Hand-over after the visit to the black-powder dealer

They fit out single-shot hunting and target rifles of an old pattern, and the open rear notch is no use to older eyes. They want a folding rear aperture sight for the tang, about 400 a year.

**Fit.** Two tapped holes 38.1 mm apart take the rifle's own screws: 4.83 mm shank, 82-degree oval heads up to 7.3 mm across. The tang's top is rounded to 25 mm radius and slopes 18 degrees down to the rear. The raised sight must stand plumb.

**Room.** No more than 56 mm of footing along the tang, and 28 mm wide overall. Folded, nothing over 18 mm above the tang. Mass up to 50 g.

**Sighting.** At its lowest the aperture is no more than 54 mm above the tang, measured plumb, and it rises at least 10 mm. Fingers set the height to 0.1 mm, against a scale. It must stay there under a 20 N push and be lockable; a screwdriver is fine for that. The shooter wants a fine hole, 1.4 mm at most, and a larger one of 2 to 3 mm for poor light, changed in the field with nothing to drop in the grass. No sideways adjustment; they do that at the front sight.

**Handling.** A thumb folds it with 5 to 15 N at the aperture. Raised again, it returns to the same point of aim. It takes a 50 N knock at the aperture from any side, and recoil of about 400 g. Expect rain, frost and powder fouling; owners do oil their rifles. It must look right on a blued rifle.

**Price.** Works cost under €110, and no more than €2,000 of special tooling.

**Our side.** We are a small sight and gun-fittings maker with turning, milling, grinding, sheet work, engraving, heat treatment and finishing. Outside suppliers offer castings, forgings, sintered and moulded parts, springs, fasteners and plating.

**Design reasoning**

**What the rifle and the shooter's thumb ask**

1. **Load cases.** The raised aperture ends up 50.1 mm above the hinge. A 50 N knock there puts 50 × 50.1 = 2,500 N mm on the hinge. Recoil drives the rifle rearward, so the post is thrown forward. The solid stop therefore belongs on the forward side, and the post folds to the rear.

**Hinge on a sloping tang**

2. **Hinge between the screws.** A hinge ahead of the front screw would need 6.1 mm of end, 38.1 mm of pitch, half a 7.5 mm screw seat and 13.7 mm of ears: about 62 mm, against 56 allowed. Between the screws, the strip is 50.2 mm long. The post is folded to reach the front screw and raised to reach the rear one.

3. **Strip and ears.** The base is 12.7 mm wide, crowned to 3.8 mm, with an underside of 25 mm radius. Two ears carry the pivot 8.1 mm above the strip's lower edges, which is 7.4 mm above the tang's crown. The post leans 18 degrees forward on the base, so it stands plumb on the rifle.

4. **A square toe as the stop.** The post's knuckle has a toe that lands on the floor between the ears. The floor is a 20 mm arc centred 13.5 mm above the pivot, so at the toe's edge, 5.8 mm ahead, the lever is 13.5 × 5.8 / 20 = 3.9 mm. The toe takes 2,500 / 3.9 = 640 N, and the tang backs the floor.

5. **The pivot bolt is also the detent.** A flat spring under the knuckle would raise the pivot by some 1.5 mm and take the folded height from 15.9 to 17.4 mm, while using up the floor the stop needs. A spring ball in an ear fits, but only pushes sideways. Instead, a slit in the bolt frees a finger with a tooth. The tooth drops into a groove in the knuckle's bore. The groove lies 0.45 mm off centre, so the tooth bears on its rear edge and drives the toe onto the stop. Once cammed out, the tooth drags on the bore and holds the post at any angle.

6. **One sideways reference.** A square keys the bolt in the far ear, and the nut clamps the bolt's shoulder against that ear, so the ears are not pinched. A wave washer in a pocket takes up the 0.1 mm of play and presses the knuckle against the far ear.

**Height to a tenth of a millimetre**

7. **A turning sleeve and a sliding stem.** A stem screwed straight into the post turns its aperture away from the line of sight, so it is usable only every half turn. A sliding plate with a pinch screw has no fine feed. Here a 3.96 mm stem slides without turning in a slotted tube. A sleeve round the tube drives it through a small threaded key, the rack. One turn is 1 mm, so 0.1 mm is 36 degrees. The stem's own marks read only whole millimetres, so the sleeve's upper bevel carries ten more, 2.4 mm apart, and the tube's cone a line to read them by. The thread does not start at any set mark, so the zero is picked at assembly and filled with white.

8. **The sleeve goes round the guide.** Stacked under it, even a 7 mm wheel would lift the lowest aperture from 47.4 to 54.4 mm, over the limit.

9. **It stays where it is left.** The thread's lead angle is atan(1 / (π × 6.2)) = 2.9 degrees, so it locks itself. A wave washer presses the sleeve's flange up against the post's rolled rim, which removes end play and brakes the sleeve. A bowed strip behind the stem takes up its play in the tube. An M1.6 screw clamps the sleeve to the tube.

10. **A closed slot.** The rack meets the slot's upper end after 10.5 mm. The lock screw's point bears 1.3 mm above that end, on the whole ring of the tube, so it cannot drop into the slot.

11. **Tube apart from the post.** In one piece, the socket would have to be cut round a tube standing 21.8 mm above its floor, in a ring 1.9 mm wide. Apart, the socket is plain boring and the tube plain turning, and each gets its own steel. The tube is pressed in with 0.015 mm of interference.

**Two holes, nothing loose**

12. **A leaf in the ring.** Screw-in discs get dropped. A 3 mm leaf with a 1.2 mm hole covers the ring's 2.4 mm hole and tips down on a pin. Recoil pulls it forward: its disc of 0.047 g at 400 g gives 0.18 N at 3.3 mm, about 0.6 N mm. A spring pin, tight in both stem and leaf, is there to hold it by friction; its grip must still be worked out against that moment.

**Steel, cut from bar**

13. **Material.** 50 g buys 6.4 cm³ of steel and the sight needs about 5.1, so there is no call for light alloy, which would wear sooner in the thread and hinge. Blackened steel also matches the rifle.

14. **Process.** A casting die would eat into the €2,000, and the bores and screw seats would still need machining. At 400 a year every piece we make is cut from bar or strip.

**Making**

- Base, mild steel: milled from flat bar; near ear bored, far ear broached square. Gripped by its flat sides, 12.7 mm apart.
- Upright, mild steel: turned, milled and broached; knuckle case-hardened and its bore ground. The rim stays soft for rolling.
- Guide tube, free-cutting steel: turned, reamed, slotted, ground outside, a line engraved on its cone.
- Sleeve, free-cutting steel: turned, knurled, threaded right through, cross-tapped, ten marks engraved on its upper bevel.
- Stem, 42CrMo4: turned, then milled from front and rear.
- Rack, 42CrMo4: milled and sawn from a threaded slug.
- Pivot bolt, C75 spring steel: turned, milled, slit, hardened and tempered, lands ground.
- Pivot nut, free-cutting steel: turned and tapped, two flats milled.
- Aperture leaf, free-cutting steel: milled from two sides.
- Stem spring: cut from hard strip and bowed.
- Bought: set screw ISO 4766 M1.6 × 3, spring pin ISO 8752 1 × 4, two wave washers.
- All pieces, bought ones too, are blackened and oiled.

**Assembly**

1. Pin the leaf into the stem.
2. Lay the spring in its seat, slide the tube over the stem and tap the rack in through the slot.
3. Screw the sleeve on from the tube's foot and wind the stem up, to make room for the punch.
4. Lay the sleeve washer in the socket. Press the tube home with a split punch that holds the ring square to the pivot.
5. Roll the rim over the sleeve's flange. Wind the stem until one of its marks is level with the tube's top, and fill the sleeve's mark nearest the line with white paint, as the zero. Fit the lock screw.
6. Grease the hinge, stick the pivot washer in its pocket and lower the post between the ears.
7. Push the bolt through and tighten the nut to 1.3 N m on thread locker.

**Check against the brief**

- Mounting: met; 5.1 mm holes for 4.83 mm shanks, 38.1 mm apart, 82-degree seats 7.5 mm across for 7.3 mm heads.
- Plumb when raised: met as drawn, at 72 degrees to the base.
- Footing and width: met; 50.2 of 56 mm, and 24.4 of 28 mm over the bolt's loop and end. Folded, the ring reaches up to 27 mm behind the base.
- Folded height: met; 15.9 of 18 mm at worst, with the ring wound up and the leaf tipped forward.
- Mass: about 40 g estimated; to be weighed.
- Lowest aperture and rise: met; 39.6 + 7.4 / cos 18° = 47.4 mm against 54 at most, and 10.5 mm against 10 at least.
- Setting to 0.1 mm: met, with 0.05 mm of backlash; the stem's 11 marks read whole millimetres and the sleeve's ten read tenths.
- Locking: met, with the M1.6 screw.
- 20 N push: to be tested. The thread holds, but the sleeve washer must give more than 20 N; 23 to 30 N is estimated.
- Holes: met; 1.2 mm (1.4 at most) and 2.4 mm (2 to 3), nothing comes off.
- Folding force: to be tested; 7 to 9 N estimated when greased.
- Same point of aim: to be tested. Dry, the hinge may need a push over the last degree or two, so the tooth's closing moment has to be worked out against dry friction.
- 50 N knock: to be tested. Fore and aft, the stem sees about 235 MPa at the rack's seat (490 N mm × 1.83 mm / 3.8 mm⁴), and the slotted tube about 200 MPa (1,800 × 3.05 / 28). The upright's thinnest spot is 0.36 mm, between the tube's seat and each shoulder. Its stress, and the knock from the side, must be worked out before release. From the front, a knock folds the post.
- Recoil: to be tested, the leaf's grip above all.
- Look: met; every piece is blackened.
- Rain, frost and fouling: to be tested. There are no seals; the finish relies on oil.
- Cost and tooling: not costed. Bar stock, bought small parts and the separate tube serve it. Still to be summed: the works cost against €110, and the broaches, punch and roller against €2,000.

Still open: above a few newtons sideways at the aperture, the knuckle leaves the far ear and the ring rocks by about 0.3 mm. If it doesn't come back to the same aim, the pivot washer must be stiffer. The rolled rim depends on the roller's radius and depth, to be set on the first pieces. Nothing keys the tube, so the press tool must square the ring.

design.py (build123d, millimetres) builds the pieces and their assembly, and ends with product, the parts list, where each made piece names the folder of its shop programs. Its other words: bodies: what moves as one, the first standing still; joins: how the copies of a body hold; joints: a tree, each at 0 in the pose drawn; after: joints that move first; holds_by: the pair that keeps a setting, or hand, or load; stops: copies that meet at the end of a range; couples: gears, screws, belts and cables; followers: pushed along until they touch; springs: their two ends; order: each copy with the way it comes from, and how far; show: about six seconds of the product at work; stands: false if it is held, hung or bolted down; mounted: what a wall, door or bench holds; comes_out: pulls right out; bends: pressed aside as the other moves; limbs: a latch, tab or flap that bends as part of its piece; yearly: how many are made in a year; spec: the ratings, loads, sizes and flows of such a product; lead: screwed in along its way; tolerances: datums, sizes and fits that matter, by piece.

FILE: design.py
"""Folding tang peep sight in blued steel. The front of the rifle lies toward +x."""
from math import cos, hypot, pi, radians, sin, sqrt, tan

from build123d import *


PLAY = 0.05
LEAN = 18  # the slope of the tang

# Base; x runs from the pivot
BASE_W, BASE_REAR, BASE_FRONT = 12.7, -26.7, 23.5
END_BOW, CORNER_R, END_BEVEL, END_DROP = 0.7, 0.6, 1.8, 0.6
CROWN_H, CROWN_R, BLEND_R = 3.8, 8.5, 3
SHELF_H, SHELF_REAR, SHELF_FRONT = 3.4, -7.6, 9
FLAT_REAR, FLAT_FRONT = -14.7, 11.7  # room for the folded post
TANG_R, TANG_RISE = 25, 0.7  # hollow that beds on the tang
REAR_HOLE, HOLE_PITCH = -20.6, 38.1
HOLES = [REAR_HOLE, REAR_HOLE + HOLE_PITCH]
HOLE_D, RECESS_D, RECESS_Z, RECESS_ANGLE = 5.1, 7.5, 2.7, 82  # for the rifle's own small-headed No. 10 tang screws
PIVOT_H, EAR_R, EAR_GAP, EAR_CHAMFER, SEAT_D = 8.1, 6.2, 6.4, 0.3, 10
EAR_RAKE, HORN_RAKE = 14, 8  # overhang of the ears' rear and front
HORN_H, HORN_TIP, HORN_R = 4.8, 6.3, 2.2  # the horns flank the knuckle's toe; measured along and across the post
GAP_FLOOR, GAP_R = 1.6, 20
BORE_D, SQUARE_HOLE, SQUARE_R = 7, 4.1, 0.5  # a square hole in the far ear keys the bolt

# Upright; heights run from the pivot. The socket's rim is rolled over the sleeve's flange.
EAR_PLAY = 0.1  # all on the near side: a wave washer holds the knuckle flat against the far ear
KNUCKLE_W, SHOULDER_R, HEEL_H = EAR_GAP - EAR_PLAY, EAR_R + EAR_PLAY, 5.6
TOE_R = 0.6  # the knuckle's square toe lands on the floor between the ears and stops the raised post
NECK_REAR, NECK_FRONT = -4, 5.4
FLARE_D, WAIST_D, WAIST_Z = 12.7, 7.8, 8.5
SOCKET_D, SOCKET_Z, SOCKET_TOP, SOCKET_BLEND = 11, 12, 14.5, 3
RIM_D, RIM_T = 8.8, 0.5  # the lip thickens by a quarter as it is rolled, and stays clear of the sleeve's neck
SOCKET_BORE, SOCKET_FLOOR = 9.5, 12.5  # still clear of the flange when rolling has drawn it in
RIM_BORE = 10.2  # before rolling; the step down to the socket's bore is the anvil that stops the rim
GROOVE_W, GROOVE_FLOOR, GROOVE_EDGE_R, GROOVE_ROOT_R = 1.2, 4.4, 0.6, 0.3  # detent groove
GROOVE_OFFSET = 0.45  # the tooth bears on the rear edge only, and so presses the toe onto its stop
POCKET_D, POCKET_DEPTH = 11, 0.4  # for the pivot washer

# Wave washers: bore, outside, fitted height, free height
WAVE_T, WAVES, WASHER_GAP = 0.2, 3, 0.3
PIVOT_WASHER = 7.2, 10.8, POCKET_DEPTH + EAR_PLAY, 0.7
SLEEVE_WASHER = 6.7, 9.3, WASHER_GAP, 0.55  # presses the flange against the rim with 30 N, which brakes the sleeve

# Guide tube; heights run from its foot
TUBE_SEAT, TUBE_Z = 5.7, 6.5  # pressed in, as no tool reaches round it into the socket
TUBE_D, TUBE_BORE, TUBE_L = TUBE_SEAT + 0.015, 4, 27.8  # a light press fit, H6/r5, for the thin waist
TUBE_LIMITS = [0, 0.005]  # r5, from the drawn size
TUBE_TOP_D, TUBE_CONE = 4.6, 1
RELIEF_D, RELIEF_L, LEAD_IN = 4.1, SOCKET_FLOOR - TUBE_Z, 0.2  # the pressed length stays clear of the stem
TRAVEL = 10.5  # the slot is closed: its end stops the rack, and the lock screw bears on the whole ring above it

# Sleeve; heights run from its foot
SLEEVE_Z, SLEEVE_BORE = SOCKET_FLOOR + WASHER_GAP, 5.8
SLEEVE_D, SLEEVE_L, SLEEVE_TOP_D, SLEEVE_NECK_D, SLEEVE_NECK_Z = 9.3, 20.5, 7.7, 8.3, 2.3
KNURL_FROM, KNURL_TO = 3.5, 18.7
KNURL_TEETH, KNURL_ROW, KNURL_DEPTH = 28, 1.7, 0.4  # diamond knurl DIN 82 RGE 1.0
MARKS, MARK_W = 10, 0.2  # on the upper bevel, a tenth of a millimetre each, read against a line on the tube's cone
BEVEL_MARK, CONE_MARK = (0.56, 1.05), (0.05, 0.7)  # parts of the flank they cover: above the knurl, and below the tube's thin tip
FLANGE_T = SOCKET_TOP - RIM_T - SLEEVE_Z
THREAD_D, PITCH = 6.6, 1  # right-hand square thread

# Lock screw ISO 4766 M1.6 x 3: it clamps the sleeve to the tube
LOCK_D, LOCK_L, LOCK_PITCH, LOCK_Z = 1.6, 3, 0.35, 17.7
LOCK_SLOT_W, LOCK_SLOT_DEPTH, LOCK_CHAMFER, LOCK_POINT_D = 0.3, 0.6, 0.2, 0.8

# Stem; heights run from its foot
STEM_D, HEAD_Z = TUBE_BORE - 0.04, 29.5  # the foot is drawn without its centre hole
RING_D, RING_T, RING_Z, RING_BLEND = 7, 3.6, 33.1, 1.1
CUP_D, CUP_R = 6.2, 4
FLAT_Z = 28.3  # the ring's faces run down onto the neck
PEEP_D, NEST_D, NEST_X = 2.4, 4.4, -0.1
KEYSEAT_W, RACK_X, SPRING_X = 2, 0.5, -1.1  # seats for the rack in front and the spring behind, and their floors
TICKS, TICK_DEPTH = 11, 0.15  # scale, a tick for each turn, read against the tube's top
NOTCH_W, NOTCH_X, NOTCH_Z, NOTCH_TOP = 1.5, NEST_X - 0.15, 27.2, 31.2  # for the leaf's tail

# Rack: a key topped by a strip of thread, tapped into the stem through the tube's slot
RACK_W, RACK_TEETH, RACK_Z = KEYSEAT_W + 0.01, 5, SLEEVE_Z - TUBE_Z + 3 * PITCH
RACK_D, RACK_ROOT_D, RACK_L = THREAD_D - 0.1, SLEEVE_BORE - 0.1, RACK_TEETH * PITCH
SLOT_W, SLOT_SPARE = KEYSEAT_W + PLAY, 0.2
SLOT_L, SLOT_Z = RACK_L + TRAVEL + SLOT_SPARE, RACK_Z + (TRAVEL - SLOT_SPARE) / 2

# Stem spring: a bowed strip that presses the stem against the front of the tube's bore with 9 N
SPRING_L, SPRING_W, SPRING_T, SPRING_Z = 11, 1.8, 0.3, 10.5
SPRING_BEND, SPRING_FREE, SPRING_R = 8.2, 6, 3  # degrees as fitted, and more when free

# Aperture leaf, and its spring pin ISO 8752 1 x 4
PIN_D, PIN_L, PIN_BORE, PIN_X, PIN_Z = 1, 4, 0.6, 0.8, 29.8
PIN_GRIP = 0.06
EYE_LIMITS, CHEEK_LIMITS = [-0.007, 0.011], [0, 0.018]  # the pin's holes in leaf and stem match, so it grips both
LEAF_D, LEAF_T, LEAF_Z, FINE_PEEP_D = 3, 1, RING_Z - PIN_Z, 1.2
TAIL_W, TAIL_R, TAIL_L, TAIL_RISE, TAIL_BLEND = NOTCH_W - 0.1, PIN_X - NEST_X, 1.6, 20, 0.8

# Pivot bolt; lengths run from the middle of the loop
LOOP_D, LOOP_W, LOOP_OUT = 9.6, 7, 2.4
LOOP_HOLE, LOOP_BLEND, JOURNAL_D = 6.3, 1, BORE_D - 0.04
SHOULDER_Z = LOOP_OUT + (BASE_W + KNUCKLE_W) / 2
SQUARE, SQUARE_L = SQUARE_HOLE - PLAY, 2
BOLT_D, BOLT_PITCH, BOLT_L, BOLT_CHAMFER = 4, 0.7, 19.6, 0.5  # M4
UNDERCUT_D, UNDERCUT_L, UNDERCUT_R = 2.9, 1.6, 0.5  # thread relief, from the square to 0.4 inside the nut
BOLT_THREAD_Z = SHOULDER_Z + SQUARE_L + UNDERCUT_L
SLIT_Y, SLIT_W, SLIT_SLOPE = 1.8, 1, 5  # the slit makes the loop and a tapered finger one spring
LAND, TOOTH_L = 1.2, 3.7  # the knuckle runs on a land at each end of its bore, with the tooth between them
TOOTH_END = SHOULDER_Z - LAND
TOOTH_Z, TOOTH_RAMP, COLLAR_D, TOOTH_CORE = TOOTH_END - TOOTH_L, 1.2, 8.6, 6.7  # ramped to go in and come out
TOOTH_H = 4.2  # when free: the groove's edge presses it in by 0.3 and aside by 0.1, the bore in by 0.7
FLANK, TOOTH_R, TOOTH_BLEND = 35, 0.6, 1.1
TOOTH_SLOPE = 3  # so that the tooth bears along its length when the finger is bent

# Pivot nut
NUT_D, NUT_T, NUT_FLATS, NUT_COLLAR, NUT_CHAMFER = 9.5, 4.2, 7, 2, 0.8
NUT_SINK_D = 4.6  # countersink in the bearing face

# Movements, in degrees
FOLD = 104.5  # until the socket lies on the base
WIND = 360 * TRAVEL / PITCH  # until the rack meets the end of the slot
SLACK, LOCK_OUT = 90, 1850  # of the lock screw: free to wind, and off its thread
FLEX = 3.6  # of the spring finger, as its tooth leaves the groove
FLIP = 115  # until the leaf's tail meets the floor of its notch

MILD, FREE_CUTTING = "mild steel S235", "free-cutting steel 11SMnPb30"
ALLOY = "alloy steel 42CrMo4"  # as sold, about 30 HRC
SPRING = "spring steel"  # for the bolt, annealed C75 bar that is hardened and tempered after cutting

UP = (Align.CENTER, Align.CENTER, Align.MIN)
ABOVE = (Align.CENTER, Align.MIN)
POST = Location((0, 0, PIVOT_H), (0, LEAN, 0))
TOOTH = Location((0, 0, TOOTH_Z + TOOTH_L / 2), (-TOOTH_SLOPE, 0, 0))


def on_circle(sketch, radius):
    """The corners of a sketch that lie on a circle about its origin."""
    return sketch.vertices().filter_by(lambda v: abs(hypot(v.X, v.Y) - radius) < 1e-4)


def thread_groove(inner_d, outer_d, width, turns):
    """The groove of a square thread, rising from +x."""
    with BuildPart() as groove:
        with BuildSketch(Plane.XZ), Locations(((inner_d + outer_d) / 4, 0)):
            Rectangle((outer_d - inner_d) / 2, width)
        sweep(path=Wire([Pos(Z=k * PITCH) * Edge.make_helix(PITCH, PITCH, inner_d / 2) for k in range(turns)]), is_frenet=True)
    return groove.part


def base_plan():
    with BuildSketch() as plan:
        with BuildLine():
            front, rear = [ThreePointArc((x + bow, -BASE_W / 2), (x, 0), (x + bow, BASE_W / 2))
                           for x, bow in ((BASE_FRONT, -END_BOW), (BASE_REAR, END_BOW))]
            Line(front @ 0, rear @ 0)
            Line(front @ 1, rear @ 1)
        make_face()
        fillet(plan.vertices(), CORNER_R)
    return plan.sketch


def ear_outline():
    """An ear with its horn, seen from the side."""
    pivot = Vector(0, PIVOT_H)
    root, tip = (pivot + Vector(x, HORN_H).rotate(Axis.Z, -LEAN) for x in (0, HORN_TIP))
    back = pivot + Vector(-EAR_R, 0).rotate(Axis.Z, EAR_RAKE)
    with BuildSketch() as ear:
        with Locations(pivot):
            Circle(EAR_R)
        Polygon(back, (back.X + (back.Y - SHELF_H) * tan(radians(EAR_RAKE)), SHELF_H),
                (tip.X - (tip.Y - SHELF_H) * tan(radians(HORN_RAKE)), SHELF_H), tip, root, align=None)
        fillet(ear.vertices().sort_by(Axis.Y)[-1], HORN_R)
    return ear.sketch


def square(across):
    with BuildSketch() as section:
        RectangleRounded(across, across, SQUARE_R)
    return section.sketch


def make_base():
    with BuildPart() as ears:
        extrude(Plane.XZ * ear_outline(), BASE_W / 2, both=True)
        chamfer(ears.edges().filter_by(GeomType.CIRCLE), EAR_CHAMFER)
    with BuildPart() as base:
        extrude(base_plan(), CROWN_H + 1, dir=(0, 0, 1))
        with BuildSketch(Plane.XZ):  # crown, bevelled at the ends and running out toward the ears
            for shelf, end, way in ((SHELF_FRONT, BASE_FRONT, 1), (SHELF_REAR, BASE_REAR, -1)):
                with BuildLine():
                    blend = RadiusArc((shelf, CROWN_H + BLEND_R), (shelf + way * BLEND_R, CROWN_H), -way * BLEND_R)
                    Polyline(blend @ 1, (end - way * END_BEVEL, CROWN_H), (end + way * END_BEVEL, CROWN_H - 2 * END_DROP),
                             (end + way * END_BEVEL, CROWN_H + BLEND_R), blend @ 0)
                make_face()
        revolve(axis=Axis((0, 0, CROWN_H - CROWN_R), (1, 0, 0)), mode=Mode.SUBTRACT)
        with BuildSketch(Plane.XZ), Locations(((FLAT_REAR + FLAT_FRONT) / 2, SHELF_H + BLEND_R)):
            SlotCenterToCenter(FLAT_FRONT - FLAT_REAR, 2 * BLEND_R)
        extrude(amount=BASE_W, both=True, mode=Mode.SUBTRACT)
        add(ears.part)
        with Locations((0, -EAR_PLAY / 2, GAP_FLOOR + GAP_R)):
            Cylinder(GAP_R, EAR_GAP, rotation=(90, 0, 0), mode=Mode.SUBTRACT)
        with BuildSketch(Plane.YZ), Locations((0, TANG_RISE - TANG_R)):
            Circle(TANG_R)
        extrude(amount=BASE_FRONT - BASE_REAR, both=True, mode=Mode.SUBTRACT)
        with Locations(*[(x, 0, RECESS_Z) for x in HOLES]):
            CounterSinkHole(HOLE_D / 2, RECESS_D / 2, counter_sink_angle=RECESS_ANGLE)
        with Locations(Location((0, -BASE_W / 2, PIVOT_H), (90, 0, 0))):
            CounterSinkHole(BORE_D / 2, SEAT_D / 2, BASE_W / 2, 90)
        extrude(POST * (Plane.XZ * square(SQUARE_HOLE)), -BASE_W, mode=Mode.SUBTRACT)
    return base.part


def upright_profile(top):
    """Half of the upright as it is turned."""
    with BuildSketch() as half:
        with BuildLine():
            waist = ThreePointArc((FLARE_D / 2, HORN_H), (WAIST_D / 2, WAIST_Z), (SOCKET_D / 2, SOCKET_Z))
            Polyline(waist @ 1, (SOCKET_D / 2, top), (0, top), (0, -FLARE_D), (FLARE_D, -FLARE_D), (FLARE_D, HORN_H), waist @ 0)
        make_face()
        fillet(half.vertices().sort_by_distance(waist @ 1)[0], SOCKET_BLEND)
    return half.sketch


def knuckle_outline():
    """Toe, knuckle and neck, seen from the side."""
    with BuildSketch() as toe:
        Rectangle(EAR_R, EAR_R, align=(Align.MIN, Align.MAX))
        with Locations((0, GAP_FLOOR + GAP_R - PIVOT_H)):
            Circle(GAP_R, mode=Mode.INTERSECT)
        fillet(toe.vertices().sort_by_distance((EAR_R, -EAR_R))[0], TOE_R)
    with BuildSketch() as knuckle:
        add(toe.sketch, rotation=LEAN)
        Circle(EAR_R)
        with Locations((NECK_REAR, 0)):
            Rectangle(NECK_FRONT - NECK_REAR, WAIST_Z, align=Align.MIN)
        fillet(on_circle(knuckle, EAR_R).sort_by(Axis.Y)[-2:], HORN_R)
    return knuckle.sketch


def ear_room():
    """What is cut from each side of the knuckle: the shoulders clear the ears and their horns."""
    with BuildSketch() as room:
        Circle(SHOULDER_R)
        for side, height in ((1, HORN_H + EAR_PLAY), (-1, HEEL_H)):
            with Locations((side * EAR_R, height)):
                Rectangle(2 * EAR_R, 3 * EAR_R, align=(Align.CENTER, Align.MAX))
        fillet(on_circle(room, SHOULDER_R), HORN_R)
    return room.sketch


def pivot_bore():
    """The knuckle's bore with its detent groove."""
    with BuildSketch() as bore:
        Circle(BORE_D / 2)
        with Locations((GROOVE_OFFSET, -GROOVE_FLOOR)):
            RectangleRounded(GROOVE_W, GROOVE_FLOOR, GROOVE_ROOT_R, align=ABOVE)
        fillet(on_circle(bore, BORE_D / 2).sort_by(Axis.Y)[:2], GROOVE_EDGE_R)
    return bore.sketch


def make_upright(rolled=True):
    """rolled=False leaves the socket's rim straight, as it is until the sleeve is in."""
    rim_z = SOCKET_TOP - RIM_T
    with BuildPart() as rim:
        with BuildSketch(Plane.XZ) as lip, Locations((RIM_D / 2, rim_z)):
            Rectangle((SOCKET_D - RIM_D) / 2, RIM_T, align=Align.MIN)
            fillet(lip.vertices().sort_by_distance((SOCKET_D, SOCKET_TOP))[0], RIM_T - PLAY)
        revolve()
    top = rim_z if rolled else rim_z + 4 * rim.part.volume / (pi * (SOCKET_D**2 - RIM_BORE**2))
    with BuildPart() as upright:
        revolve(Plane.XZ * upright_profile(top))
        with BuildSketch(Plane.XZ):
            add(knuckle_outline())
            with Locations((0, WAIST_Z)):
                Rectangle(FLARE_D, SOCKET_TOP, align=ABOVE)
        extrude(amount=BASE_W, both=True, mode=Mode.INTERSECT)
        for side in (1, -1):
            extrude(Plane.XZ.offset(side * KNUCKLE_W / 2) * ear_room(), side * BASE_W, mode=Mode.SUBTRACT)
        with Locations((0, 0, top)):
            CounterBoreHole(TUBE_SEAT / 2, SOCKET_BORE / 2, top - SOCKET_FLOOR, top - TUBE_Z)
        extrude(Plane.XZ * pivot_bore(), BASE_W, both=True, mode=Mode.SUBTRACT)
        with Locations(Plane.XZ.offset(KNUCKLE_W / 2)):
            Hole(POCKET_D / 2, POCKET_DEPTH)
        if rolled:
            add(rim.part)
        else:
            with Locations((0, 0, top)):
                Hole(RIM_BORE / 2, top - rim_z)
    return upright.part


def key_outline(length, width, z=0):
    with BuildSketch() as key, Locations((0, z)):
        SlotOverall(length, width, rotation=90)
    return key.sketch


def engraved_line(foot, top, start, end):
    """The cut of a line along the rear of a cone, over a part of its flank."""
    low, high = [foot + (top - foot) * part for part in (start, end)]
    depth = Vector(TICK_DEPTH, 0)
    with BuildPart() as line:
        with BuildSketch(Plane.XZ):
            Polygon(low + depth, high + depth, high - depth, low - depth, align=None)
        extrude(amount=MARK_W / 2, both=True)
    return line.part


def make_guide_tube():
    with BuildPart() as tube:
        with BuildSketch(Plane.XZ):
            Polygon((RELIEF_D / 2, 0), (TUBE_D / 2 - LEAD_IN, 0), (TUBE_D / 2, 2 * LEAD_IN), (TUBE_D / 2, TUBE_L - TUBE_CONE),
                    (TUBE_TOP_D / 2, TUBE_L), (TUBE_BORE / 2, TUBE_L), (TUBE_BORE / 2, RELIEF_L), (RELIEF_D / 2, RELIEF_L), align=None)
        revolve()
        extrude(Plane.YZ * key_outline(SLOT_L, SLOT_W, SLOT_Z), TUBE_D, mode=Mode.SUBTRACT)
        with BuildSketch(Plane.YZ), Locations((0, TUBE_L)):
            Circle(SLOT_W / 2)  # room for the leaf's tail
        extrude(amount=TUBE_D, mode=Mode.SUBTRACT)
        add(engraved_line(Vector(-TUBE_D / 2, TUBE_L - TUBE_CONE), Vector(-TUBE_TOP_D / 2, TUBE_L), *CONE_MARK), mode=Mode.SUBTRACT)
    return tube.part


def knurled_barrel():
    """Diamond points: four facets, patterned round and along, from the sleeve's neck to beyond its top."""
    def corner(i, j):
        return Vector(SLEEVE_D / 2 - KNURL_DEPTH * ((i + j) % 2), 0, j * KNURL_ROW / 2).rotate(Axis.Z, 180 * i / KNURL_TEETH)

    columns, rows = range(2 * KNURL_TEETH), int(2 * (SLEEVE_L - SLEEVE_NECK_Z) / KNURL_ROW) + 1
    facets = [[corner(i, j), corner(i + u, j), corner(i, j + v)]
              for j in range(rows + 1) for i in columns[j % 2::2] for u in (1, -1) for v in (1, -1) if 0 <= j + v <= rows]
    ends = [[corner(i, j) for i in columns] for j in (0, rows)]
    return Solid(Shell([Face(Wire.make_polygon(corners)) for corners in facets + ends]))


def make_sleeve():
    mark = engraved_line(Vector(-SLEEVE_D / 2, KNURL_TO), Vector(-SLEEVE_TOP_D / 2, SLEEVE_L), *BEVEL_MARK)
    with BuildPart() as sleeve:
        Cylinder(SLEEVE_D, SLEEVE_NECK_Z, align=UP)
        add(Pos(Z=SLEEVE_NECK_Z) * knurled_barrel())
        with BuildSketch(Plane.XZ):
            Polygon((SLEEVE_BORE / 2, 0), (SLEEVE_D / 2, 0), (SLEEVE_D / 2, FLANGE_T), (SLEEVE_NECK_D / 2, FLANGE_T),
                    (SLEEVE_NECK_D / 2, SLEEVE_NECK_Z), (SLEEVE_D / 2 + 0.01, KNURL_FROM), (SLEEVE_D / 2 + 0.01, KNURL_TO),
                    (SLEEVE_TOP_D / 2, SLEEVE_L), (SLEEVE_BORE / 2, SLEEVE_L), align=None)
        revolve(mode=Mode.INTERSECT)
        with Locations((0, 0, -PITCH)):
            add(thread_groove(SLEEVE_BORE - 0.4, THREAD_D, PITCH / 2, int(SLEEVE_L / PITCH) + 3), mode=Mode.SUBTRACT)
        with Locations(Location((0, 0, LOCK_Z), (0, -90, 0))):
            Cylinder(LOCK_D / 2, SLEEVE_D, align=UP, mode=Mode.SUBTRACT)
        with PolarLocations(0, MARKS):
            add(mark, mode=Mode.SUBTRACT)
    return sleeve.part


def head_outline():
    with BuildSketch() as head:
        with Locations((0, RING_Z)):
            Circle(RING_D / 2)
        with Locations((0, HEAD_Z)):
            Rectangle(STEM_D, RING_D / 2, align=ABOVE)
        fillet(head.vertices().group_by(Axis.Y)[1], RING_BLEND)
    return head.sketch


def keyseats():
    """The outline and the floor of the rack's seat, and of the spring's."""
    return [(key_outline(RACK_L, KEYSEAT_W, RACK_Z), RACK_X), (key_outline(SPRING_L + KEYSEAT_W, KEYSEAT_W, SPRING_Z), SPRING_X)]

def make_stem():
    with BuildPart() as stem:
        Cylinder(STEM_D / 2, HEAD_Z, align=UP)
        chamfer(stem.edges().sort_by(Axis.Z)[0], LEAD_IN)
        for outline, floor in keyseats():
            extrude(Plane.YZ.offset(floor) * outline, STEM_D, dir=(floor, 0, 0), mode=Mode.SUBTRACT)
        with Locations((-RING_T, 0, FLAT_Z), (RING_T, 0, FLAT_Z)):
            Box(RING_T, RING_D, RING_D, align=UP, mode=Mode.SUBTRACT)
        extrude(Plane.YZ * head_outline(), RING_T / 2, both=True)
        with Locations((-RING_T / 2 - sqrt(CUP_R**2 - CUP_D**2 / 4), 0, RING_Z)):
            Sphere(CUP_R, rotation=(0, 90, 0), mode=Mode.SUBTRACT)
        with Locations(Location((RING_T / 2, 0, RING_Z), (0, 90, 0))):
            CounterBoreHole(PEEP_D / 2, NEST_D / 2, RING_T / 2 - NEST_X)
        with BuildSketch(Plane.YZ.offset(NOTCH_X)), Locations((0, (NOTCH_Z + NOTCH_TOP) / 2)):
            SlotCenterToCenter(NOTCH_TOP - NOTCH_Z, NOTCH_W, rotation=90)
        extrude(amount=RING_T, mode=Mode.SUBTRACT)
        with Locations(Location((PIN_X, 0, PIN_Z), (90, 0, 0))):
            Hole(PIN_D / 2)
        with BuildSketch(Plane.XZ), Locations(*[(-STEM_D / 2 - TICK_DEPTH, TUBE_L - k * PITCH) for k in range(TICKS)]):
            RegularPolygon(2 * TICK_DEPTH, 4)
        extrude(amount=STEM_D, both=True, mode=Mode.SUBTRACT)
    return stem.part

def make_rack():
    with BuildPart() as rack:
        Cylinder(RACK_D / 2, RACK_L + PITCH / 2, rotation=(0, 0, 180))
        with Locations((0, 0, -RACK_L / 2 - PITCH)):
            add(thread_groove(RACK_ROOT_D, RACK_D + 0.4, PITCH / 2 + PLAY, RACK_TEETH + 2), mode=Mode.SUBTRACT)
        extrude(Plane.YZ.offset(RACK_X) * key_outline(RACK_L, RACK_W), RACK_D, mode=Mode.INTERSECT)
    return rack.part


def make_stem_spring():
    """Its ends stand on z = 0."""
    rise = SPRING_L / 2 * tan(radians(SPRING_BEND / 2))
    with BuildPart() as spring:
        with BuildSketch(Plane.XZ):
            with BuildLine() as bow:
                FilletPolyline((-SPRING_L / 2, 0), (0, rise), (SPRING_L / 2, 0), radius=SPRING_R)
                offset(amount=SPRING_T, side=Side.LEFT)
            make_face()
        extrude(amount=SPRING_W / 2, both=True)
    return spring.part


def leaf_side():
    """Leaf and tail, seen along the pin."""
    with BuildSketch() as side:
        with PolarLocations(TAIL_L / 2, 1, TAIL_RISE):
            SlotCenterToCenter(TAIL_L, 2 * TAIL_R)
        with Locations((-TAIL_R, 0)):
            Rectangle(LEAF_T, LEAF_Z + LEAF_D, align=Align.MIN)
        fillet(side.vertices().sort_by_distance((LEAF_T - TAIL_R, TAIL_R))[0], TAIL_BLEND)
    return side.sketch


def leaf_front():
    """Leaf and tail, seen along the line of sight."""
    with BuildSketch() as front:
        with Locations((0, LEAF_Z)):
            Circle(LEAF_D / 2)
            Rectangle(TAIL_W, LEAF_Z + 2 * TAIL_R, align=(Align.CENTER, Align.MAX))
        fillet(front.vertices().group_by(Axis.Y)[1], TAIL_BLEND)
    return front.sketch


def make_aperture_leaf():
    with BuildPart() as leaf:
        extrude(Plane.XZ * leaf_side(), LEAF_D, both=True)
        extrude(Plane.YZ * leaf_front(), LEAF_D, both=True, mode=Mode.INTERSECT)
        with Locations(Location((0, 0, LEAF_Z), (0, 90, 0))):
            Hole(FINE_PEEP_D / 2)
        with Locations(Plane.XZ):
            Hole(PIN_D / 2)
    return leaf.part


def tooth_outline():
    apex = TOOTH_H + TOOTH_R / sin(radians(FLANK)) - TOOTH_R
    with BuildSketch() as tooth:
        Circle(TOOTH_CORE / 2)
        Polygon((0, apex), *[(side * apex * tan(radians(FLANK)), 0) for side in (-1, 1)], align=None)
        fillet(tooth.vertices().sort_by(Axis.Y)[-1], TOOTH_R)
        fillet(on_circle(tooth, TOOTH_CORE / 2).sort_by(Axis.Y)[-2:], TOOTH_BLEND)
    return tooth.sketch


def make_pivot_bolt():
    with BuildPart() as tooth:
        with BuildSketch(Plane.XZ):
            Polygon((0, TOOTH_Z), (JOURNAL_D / 2, TOOTH_Z), (COLLAR_D / 2, TOOTH_Z + TOOTH_RAMP),
                    (COLLAR_D / 2, TOOTH_END - TOOTH_RAMP), (JOURNAL_D / 2, TOOTH_END), (0, TOOTH_END), align=None)
        revolve()
        extrude(TOOTH * tooth_outline(), BOLT_L, both=True, mode=Mode.INTERSECT)
    with BuildPart() as bolt:
        with BuildSketch(Plane.XZ) as half:
            Circle(LOOP_D / 2)
            Rectangle(JOURNAL_D, TOOTH_Z, align=ABOVE)
            split(bisect_by=Plane.YZ)
            fillet(half.vertices().sort_by_distance((JOURNAL_D / 2, JOURNAL_D / 2))[0], LOOP_BLEND)
        revolve()
        add(tooth.part)
        with Locations((0, 0, TOOTH_END)):
            Cylinder(JOURNAL_D / 2, LAND, align=UP)
        chamfer(bolt.edges().sort_by(Axis.Z)[-1], LEAD_IN / 2)
        extrude(square(SQUARE), SHOULDER_Z + SQUARE_L)
        Cylinder(BOLT_D / 2, BOLT_L, align=UP)
        chamfer(bolt.edges().sort_by(Axis.Z)[-1], BOLT_CHAMFER)
        with BuildSketch(Plane.XZ), Locations((UNDERCUT_D / 2, SHOULDER_Z + SQUARE_L)):
            RectangleRounded(BOLT_D, UNDERCUT_L, UNDERCUT_R, align=Align.MIN)
        revolve(mode=Mode.SUBTRACT)
        with GridLocations(2 * LOOP_W, 0, 2, 1):
            Box(LOOP_W, LOOP_D, LOOP_D, mode=Mode.SUBTRACT)
        with BuildSketch(Plane.YZ):
            Circle(LOOP_HOLE / 2)
            with Locations((SLIT_Y, SHOULDER_Z)):
                Rectangle(SLIT_W, 2 * SHOULDER_Z, -SLIT_SLOPE, (Align.MIN, Align.CENTER))
            with Locations((SLIT_Y + SLIT_W / 2, TOOTH_END)):
                Rectangle(BOLT_D, BOLT_D, align=Align.MIN)
        extrude(amount=LOOP_W, both=True, mode=Mode.SUBTRACT)
    return bolt.part


def make_pivot_nut():
    with BuildPart() as nut:
        Cylinder(NUT_D / 2, NUT_T, align=UP)
        chamfer(nut.edges().sort_by(Axis.Z)[-1], NUT_CHAMFER)
        with Locations((-NUT_FLATS, 0, NUT_COLLAR), (NUT_FLATS, 0, NUT_COLLAR)):
            Box(NUT_FLATS, NUT_D, NUT_T, align=UP, mode=Mode.SUBTRACT)
        with Locations(Plane.YX):
            CounterSinkHole(BOLT_D / 2, NUT_SINK_D / 2, counter_sink_angle=90)
    return nut.part


def make_lock_screw():
    with BuildPart() as screw:
        Cylinder(LOCK_D / 2, LOCK_L, align=UP)
        chamfer(screw.edges().sort_by(Axis.Z)[-1], LOCK_CHAMFER)
        chamfer(screw.edges().sort_by(Axis.Z)[0], (LOCK_D - LOCK_POINT_D) / 2)
        with Locations((0, 0, LOCK_L - LOCK_SLOT_DEPTH)):
            Box(LOCK_SLOT_W, LOCK_L, LOCK_L, align=UP, mode=Mode.SUBTRACT)
    return screw.part


def make_leaf_pin():
    with BuildPart() as pin:
        Cylinder((PIN_D + PIN_GRIP) / 2, PIN_L)
        Hole(PIN_BORE / 2)
    return pin.part


def make_wave_washer(bore, outside, fitted, free):
    """Pressed down from its free height to the fitted one."""
    def rim(d):
        return Edge.make_spline([Vector(d / 2, 0, (fitted - WAVE_T) * (cos(radians(WAVES * a)) + 1) / 2).rotate(Axis.Z, a)
                                 for a in range(0, 360, 10)], periodic=True)

    with BuildPart() as washer:
        extrude(Face.make_surface_from_curves(rim(bore), rim(outside)), WAVE_T, dir=(0, 0, 1))
    return washer.part


def on_post(x, y, z):
    return list((POST * Pos(x, y, z)).position)


def along_post(x, y, z):
    return list(Vector(x, y, z).rotate(Axis.Y, LEAN))


def blued(material, **more):
    return {"material": material, "finish": "blackened steel", **more}


def wave_washer(bore, outside, fitted, free):
    return blued(SPRING, bought=f"wave washer {bore} x {outside} x {WAVE_T}, {free} high when free, {fitted} fitted", flexible=True)


def thread(male, d, pitch, start, end):
    return [{"male": male, "d": d, "pitch": pitch, "from": start, "to": end}]


if __name__ == "__main__":
    assembly = Compound(children=[
        Location() * make_base(),  # Base-1
        POST * make_upright(),  # Upright-1
        POST * Location((0, -BASE_W / 2 - LOOP_OUT, 0), (-90, 0, 0)) * make_pivot_bolt(),  # Pivot bolt-1
        POST * Location((0, BASE_W / 2, 0), (-90, 0, 0)) * make_pivot_nut(),  # Pivot nut-1
        POST * Location((0, POCKET_DEPTH - KNUCKLE_W / 2, 0), (90, 0, 0)) * make_wave_washer(*PIVOT_WASHER),  # Pivot washer-1
        POST * Location((0, 0, TUBE_Z)) * make_guide_tube(),  # Guide tube-1
        POST * Location((0, 0, SOCKET_FLOOR)) * make_wave_washer(*SLEEVE_WASHER),  # Sleeve washer-1
        POST * Location((0, 0, SLEEVE_Z)) * make_sleeve(),  # Sleeve-1
        POST * Location((-TUBE_D / 2, 0, SLEEVE_Z + LOCK_Z), (0, -90, 0)) * make_lock_screw(),  # Lock screw-1
        POST * Location((0, 0, TUBE_Z)) * make_stem(),  # Stem-1
        POST * Location((0, 0, TUBE_Z + RACK_Z)) * make_rack(),  # Rack-1
        POST * Location((SPRING_X, 0, TUBE_Z + SPRING_Z), (0, -90, 0)) * make_stem_spring(),  # Stem spring-1
        POST * Location((PIN_X, 0, TUBE_Z + PIN_Z)) * make_aperture_leaf(),  # Aperture leaf-1
        POST * Location((PIN_X, 0, TUBE_Z + PIN_Z), (90, 0, 0)) * make_leaf_pin(),  # Leaf pin-1
    ])

product = {
    "name": "Folding tang peep sight",
    "yearly": 400,
    "pieces": {
        "Base": blued(MILD, folder="base"),
        "Upright": blued(MILD, folder="upright", set=True),
        "Pivot bolt": blued(SPRING, folder="pivot_bolt",
                            threads=thread(True, BOLT_D, BOLT_PITCH, [0, 0, BOLT_L], [0, 0, BOLT_THREAD_Z])),
        "Pivot nut": blued(FREE_CUTTING, folder="pivot_nut", threads=thread(False, BOLT_D, BOLT_PITCH, [0, 0, 0], [0, 0, NUT_T])),
        "Guide tube": blued(FREE_CUTTING, folder="guide_tube"),
        "Sleeve": blued(FREE_CUTTING, folder="sleeve",
                        threads=thread(False, LOCK_D, LOCK_PITCH, [-SLEEVE_D / 2, 0, LOCK_Z], [-SLEEVE_BORE / 2, 0, LOCK_Z])),
        "Stem": blued(ALLOY, folder="stem"),
        "Rack": blued(ALLOY, folder="rack"),
        "Stem spring": blued(SPRING, folder="stem_spring", flexible=True),
        "Aperture leaf": blued(FREE_CUTTING, folder="aperture_leaf"),
        "Lock screw": blued(FREE_CUTTING, bought="slotted set screw ISO 4766 M1.6x3",
                            threads=thread(True, LOCK_D, LOCK_PITCH, [0, 0, LOCK_L], [0, 0, 0])),
        "Pivot washer": wave_washer(*PIVOT_WASHER),
        "Sleeve washer": wave_washer(*SLEEVE_WASHER),
        "Leaf pin": blued(SPRING, bought="spring pin ISO 8752 1x4"),
    },
    "bodies": {
        "base": ["Base-1", "Pivot bolt-1", "Pivot nut-1"],
        "post": ["Upright-1", "Guide tube-1", "Pivot washer-1", "Sleeve washer-1"],
        "sleeve": ["Sleeve-1"],
        "lock screw": ["Lock screw-1"],
        "stem": ["Stem-1", "Rack-1", "Stem spring-1", "Leaf pin-1"],
        "leaf": ["Aperture leaf-1"],
    },
    "joins": [
        ["Guide tube-1", "Upright-1", "press"],
        ["Rack-1", "Stem-1", "press"],
        ["Leaf pin-1", "Stem-1", "press"],  # held by its own spring
        ["Pivot nut-1", "Pivot bolt-1", "glue"],  # tightened to 1.3 N m on removable thread locker
    ],
    "joints": [
        {"name": "fold", "type": "hinge", "on": "base", "moves": "post", "at": on_post(0, 0, 0), "axis": [0, -1, 0],
         "range": [0, FOLD], "holds_by": ["finger", "Upright-1"]},
        {"name": "wind", "type": "hinge", "on": "post", "moves": "sleeve", "at": on_post(0, 0, SOCKET_FLOOR),
         "axis": along_post(0, 0, -1), "range": [0, WIND], "after": {"lock": SLACK},
         "holds_by": ["Sleeve washer-1", "Sleeve-1"]},
        {"name": "lock", "type": "screw", "on": "sleeve", "moves": "lock screw", "pitch": LOCK_PITCH,
         "at": on_post(-SLEEVE_D / 2, 0, SLEEVE_Z + LOCK_Z), "axis": along_post(-1, 0, 0),
         "range": [0, LOCK_OUT], "comes_out": True},
        {"name": "rise", "type": "slide", "on": "post", "moves": "stem", "at": on_post(0, 0, SOCKET_TOP),
         "axis": along_post(0, 0, 1), "range": [0, TRAVEL]},
        {"name": "flip", "type": "hinge", "on": "stem", "moves": "leaf", "at": on_post(PIN_X, 0, TUBE_Z + PIN_Z),
         "axis": [0, 1, 0], "range": [0, FLIP], "holds_by": ["Leaf pin-1", "Aperture leaf-1"]},
    ],
    "couples": [{"follows": "rise", "drive": "wind", "ratio": PITCH / 360, "between": ["Rack-1", "Sleeve-1"]}],
    "limbs": [{"name": "finger", "of": "Pivot bolt-1",  # loop and finger bend along their length, not at one root
               "box": [[-LOOP_D / 2, SLIT_Y + PLAY, -LOOP_D / 2], [LOOP_D / 2, LOOP_D, TOOTH_END + PLAY]],
               "at": on_post(0, -BASE_W / 2 - LOOP_OUT - LOOP_HOLE / 2, -SLIT_Y - PLAY),
               "axis": along_post(1, 0, 0), "range": [0, FLEX]}],
    "springs": [
        {"copy": "Pivot washer-1", "from": ["post", on_post(0, POCKET_DEPTH - KNUCKLE_W / 2, 0)],
         "to": ["base", on_post(0, KNUCKLE_W / 2 - EAR_GAP, 0)]},
        {"copy": "Sleeve washer-1", "from": ["post", on_post(0, 0, SOCKET_FLOOR)], "to": ["sleeve", on_post(0, 0, SLEEVE_Z)]},
    ],
    "bends": [["Stem spring-1", "Guide tube-1"]],
    "followers": [{"joint": "finger", "between": ["finger", "Upright-1"], "toward": -1}],
    "stops": [
        {"joint": "fold", "at": 0, "between": ["Upright-1", "Base-1"]},
        {"joint": "fold", "at": FOLD, "between": ["Upright-1", "Base-1"]},
        {"joint": "rise", "at": 0, "between": ["Stem-1", "Upright-1"]},
        {"joint": "rise", "at": TRAVEL, "between": ["Rack-1", "Guide tube-1"]},
        {"joint": "flip", "at": 0, "between": ["Aperture leaf-1", "Stem-1"]},
        {"joint": "flip", "at": FLIP, "between": ["Aperture leaf-1", "Stem-1"]},
    ],
    "order": [
        {"put": ["Base-1"]},
        {"group": "head", "steps": [
            {"put": ["Stem-1"]},
            {"put": ["Aperture leaf-1"], "from": along_post(1, 0, 0), "travel": 6},
            {"put": ["Leaf pin-1"], "from": [0, -1, 0], "travel": 8},
            {"put": ["Stem spring-1"], "from": along_post(-1, 0, 0), "travel": 4},
            {"put": ["Guide tube-1"], "from": along_post(0, 0, -1), "travel": 29},
            {"put": ["Rack-1"], "from": along_post(1, 0, 0), "travel": 4},
            {"put": ["Sleeve-1"], "from": along_post(0, 0, -1), "travel": 28, "lead": PITCH, "at": on_post(0, 0, 0)}]},
        {"group": "post", "steps": [
            {"put": ["Upright-1"]},
            {"put": ["Sleeve washer-1"], "from": along_post(0, 0, 1), "travel": 5},
            # With the stem wound up, a split punch presses on the tube's cone. Its slot takes the ring's faces and
            # holds them parallel to a pin through the knuckle. Then a roller of the rim's outline lays the lip on its step.
            {"put": ["@head"], "from": along_post(0, 0, 1), "travel": 12},
            {"put": ["Lock screw-1"], "from": along_post(-1, 0, 0), "travel": 6},  # on non-setting locking paste
            {"put": ["Pivot washer-1"], "from": [0, -1, 0], "travel": 6}]},
        {"put": ["@post"], "from": along_post(0, 0, 1), "travel": 18},  # greased; a 0.05 feeler leads the washer past the ear
        {"put": ["Pivot bolt-1"], "from": [0, -1, 0], "travel": 20},
        {"put": ["Pivot nut-1"], "from": [0, 1, 0], "travel": 8},
    ],
    "show": [
        {"move": {"fold": FOLD}, "seconds": 1},
        {"move": {"fold": 0}, "seconds": 1},
        {"move": {"lock": SLACK}, "seconds": 0.4},
        {"move": {"wind": 3060}, "seconds": 2.6, "steady": True},
        {"move": {"lock": 0}, "seconds": 0.4},
        {"move": {"flip": FLIP}, "seconds": 0.8},
    ],
    "tolerances": {
        "Guide tube": {"features": [{"at": [-TUBE_D / 2, 0, RELIEF_L / 2], "size": TUBE_LIMITS}]},
        "Stem": {"features": [{"at": [PIN_X, side * NOTCH_W, PIN_Z], "d": PIN_D, "size": CHEEK_LIMITS} for side in (1, -1)]},
        "Aperture leaf": {"features": [{"at": [0, 0, 0], "d": PIN_D, "size": EYE_LIMITS}]},
    },
    "spec": {
        "mates": [["Base-1", f"holes {HOLE_PITCH}"]],
        "work": [{"drive": "wind", "by": "finger", "out": "rise", "travel": 10, "newtons": 20}],
        "loads": [{"on": "Stem-1", "newtons": 50, "way": along_post(*way), "at": on_post(0, 0, TUBE_Z + RING_Z)}
                  for way in ((0, 0, -1), (1, 0, 0), (0, 1, 0))],
    },
    "stands": False,
    "mounted": ["Base-1"],
}
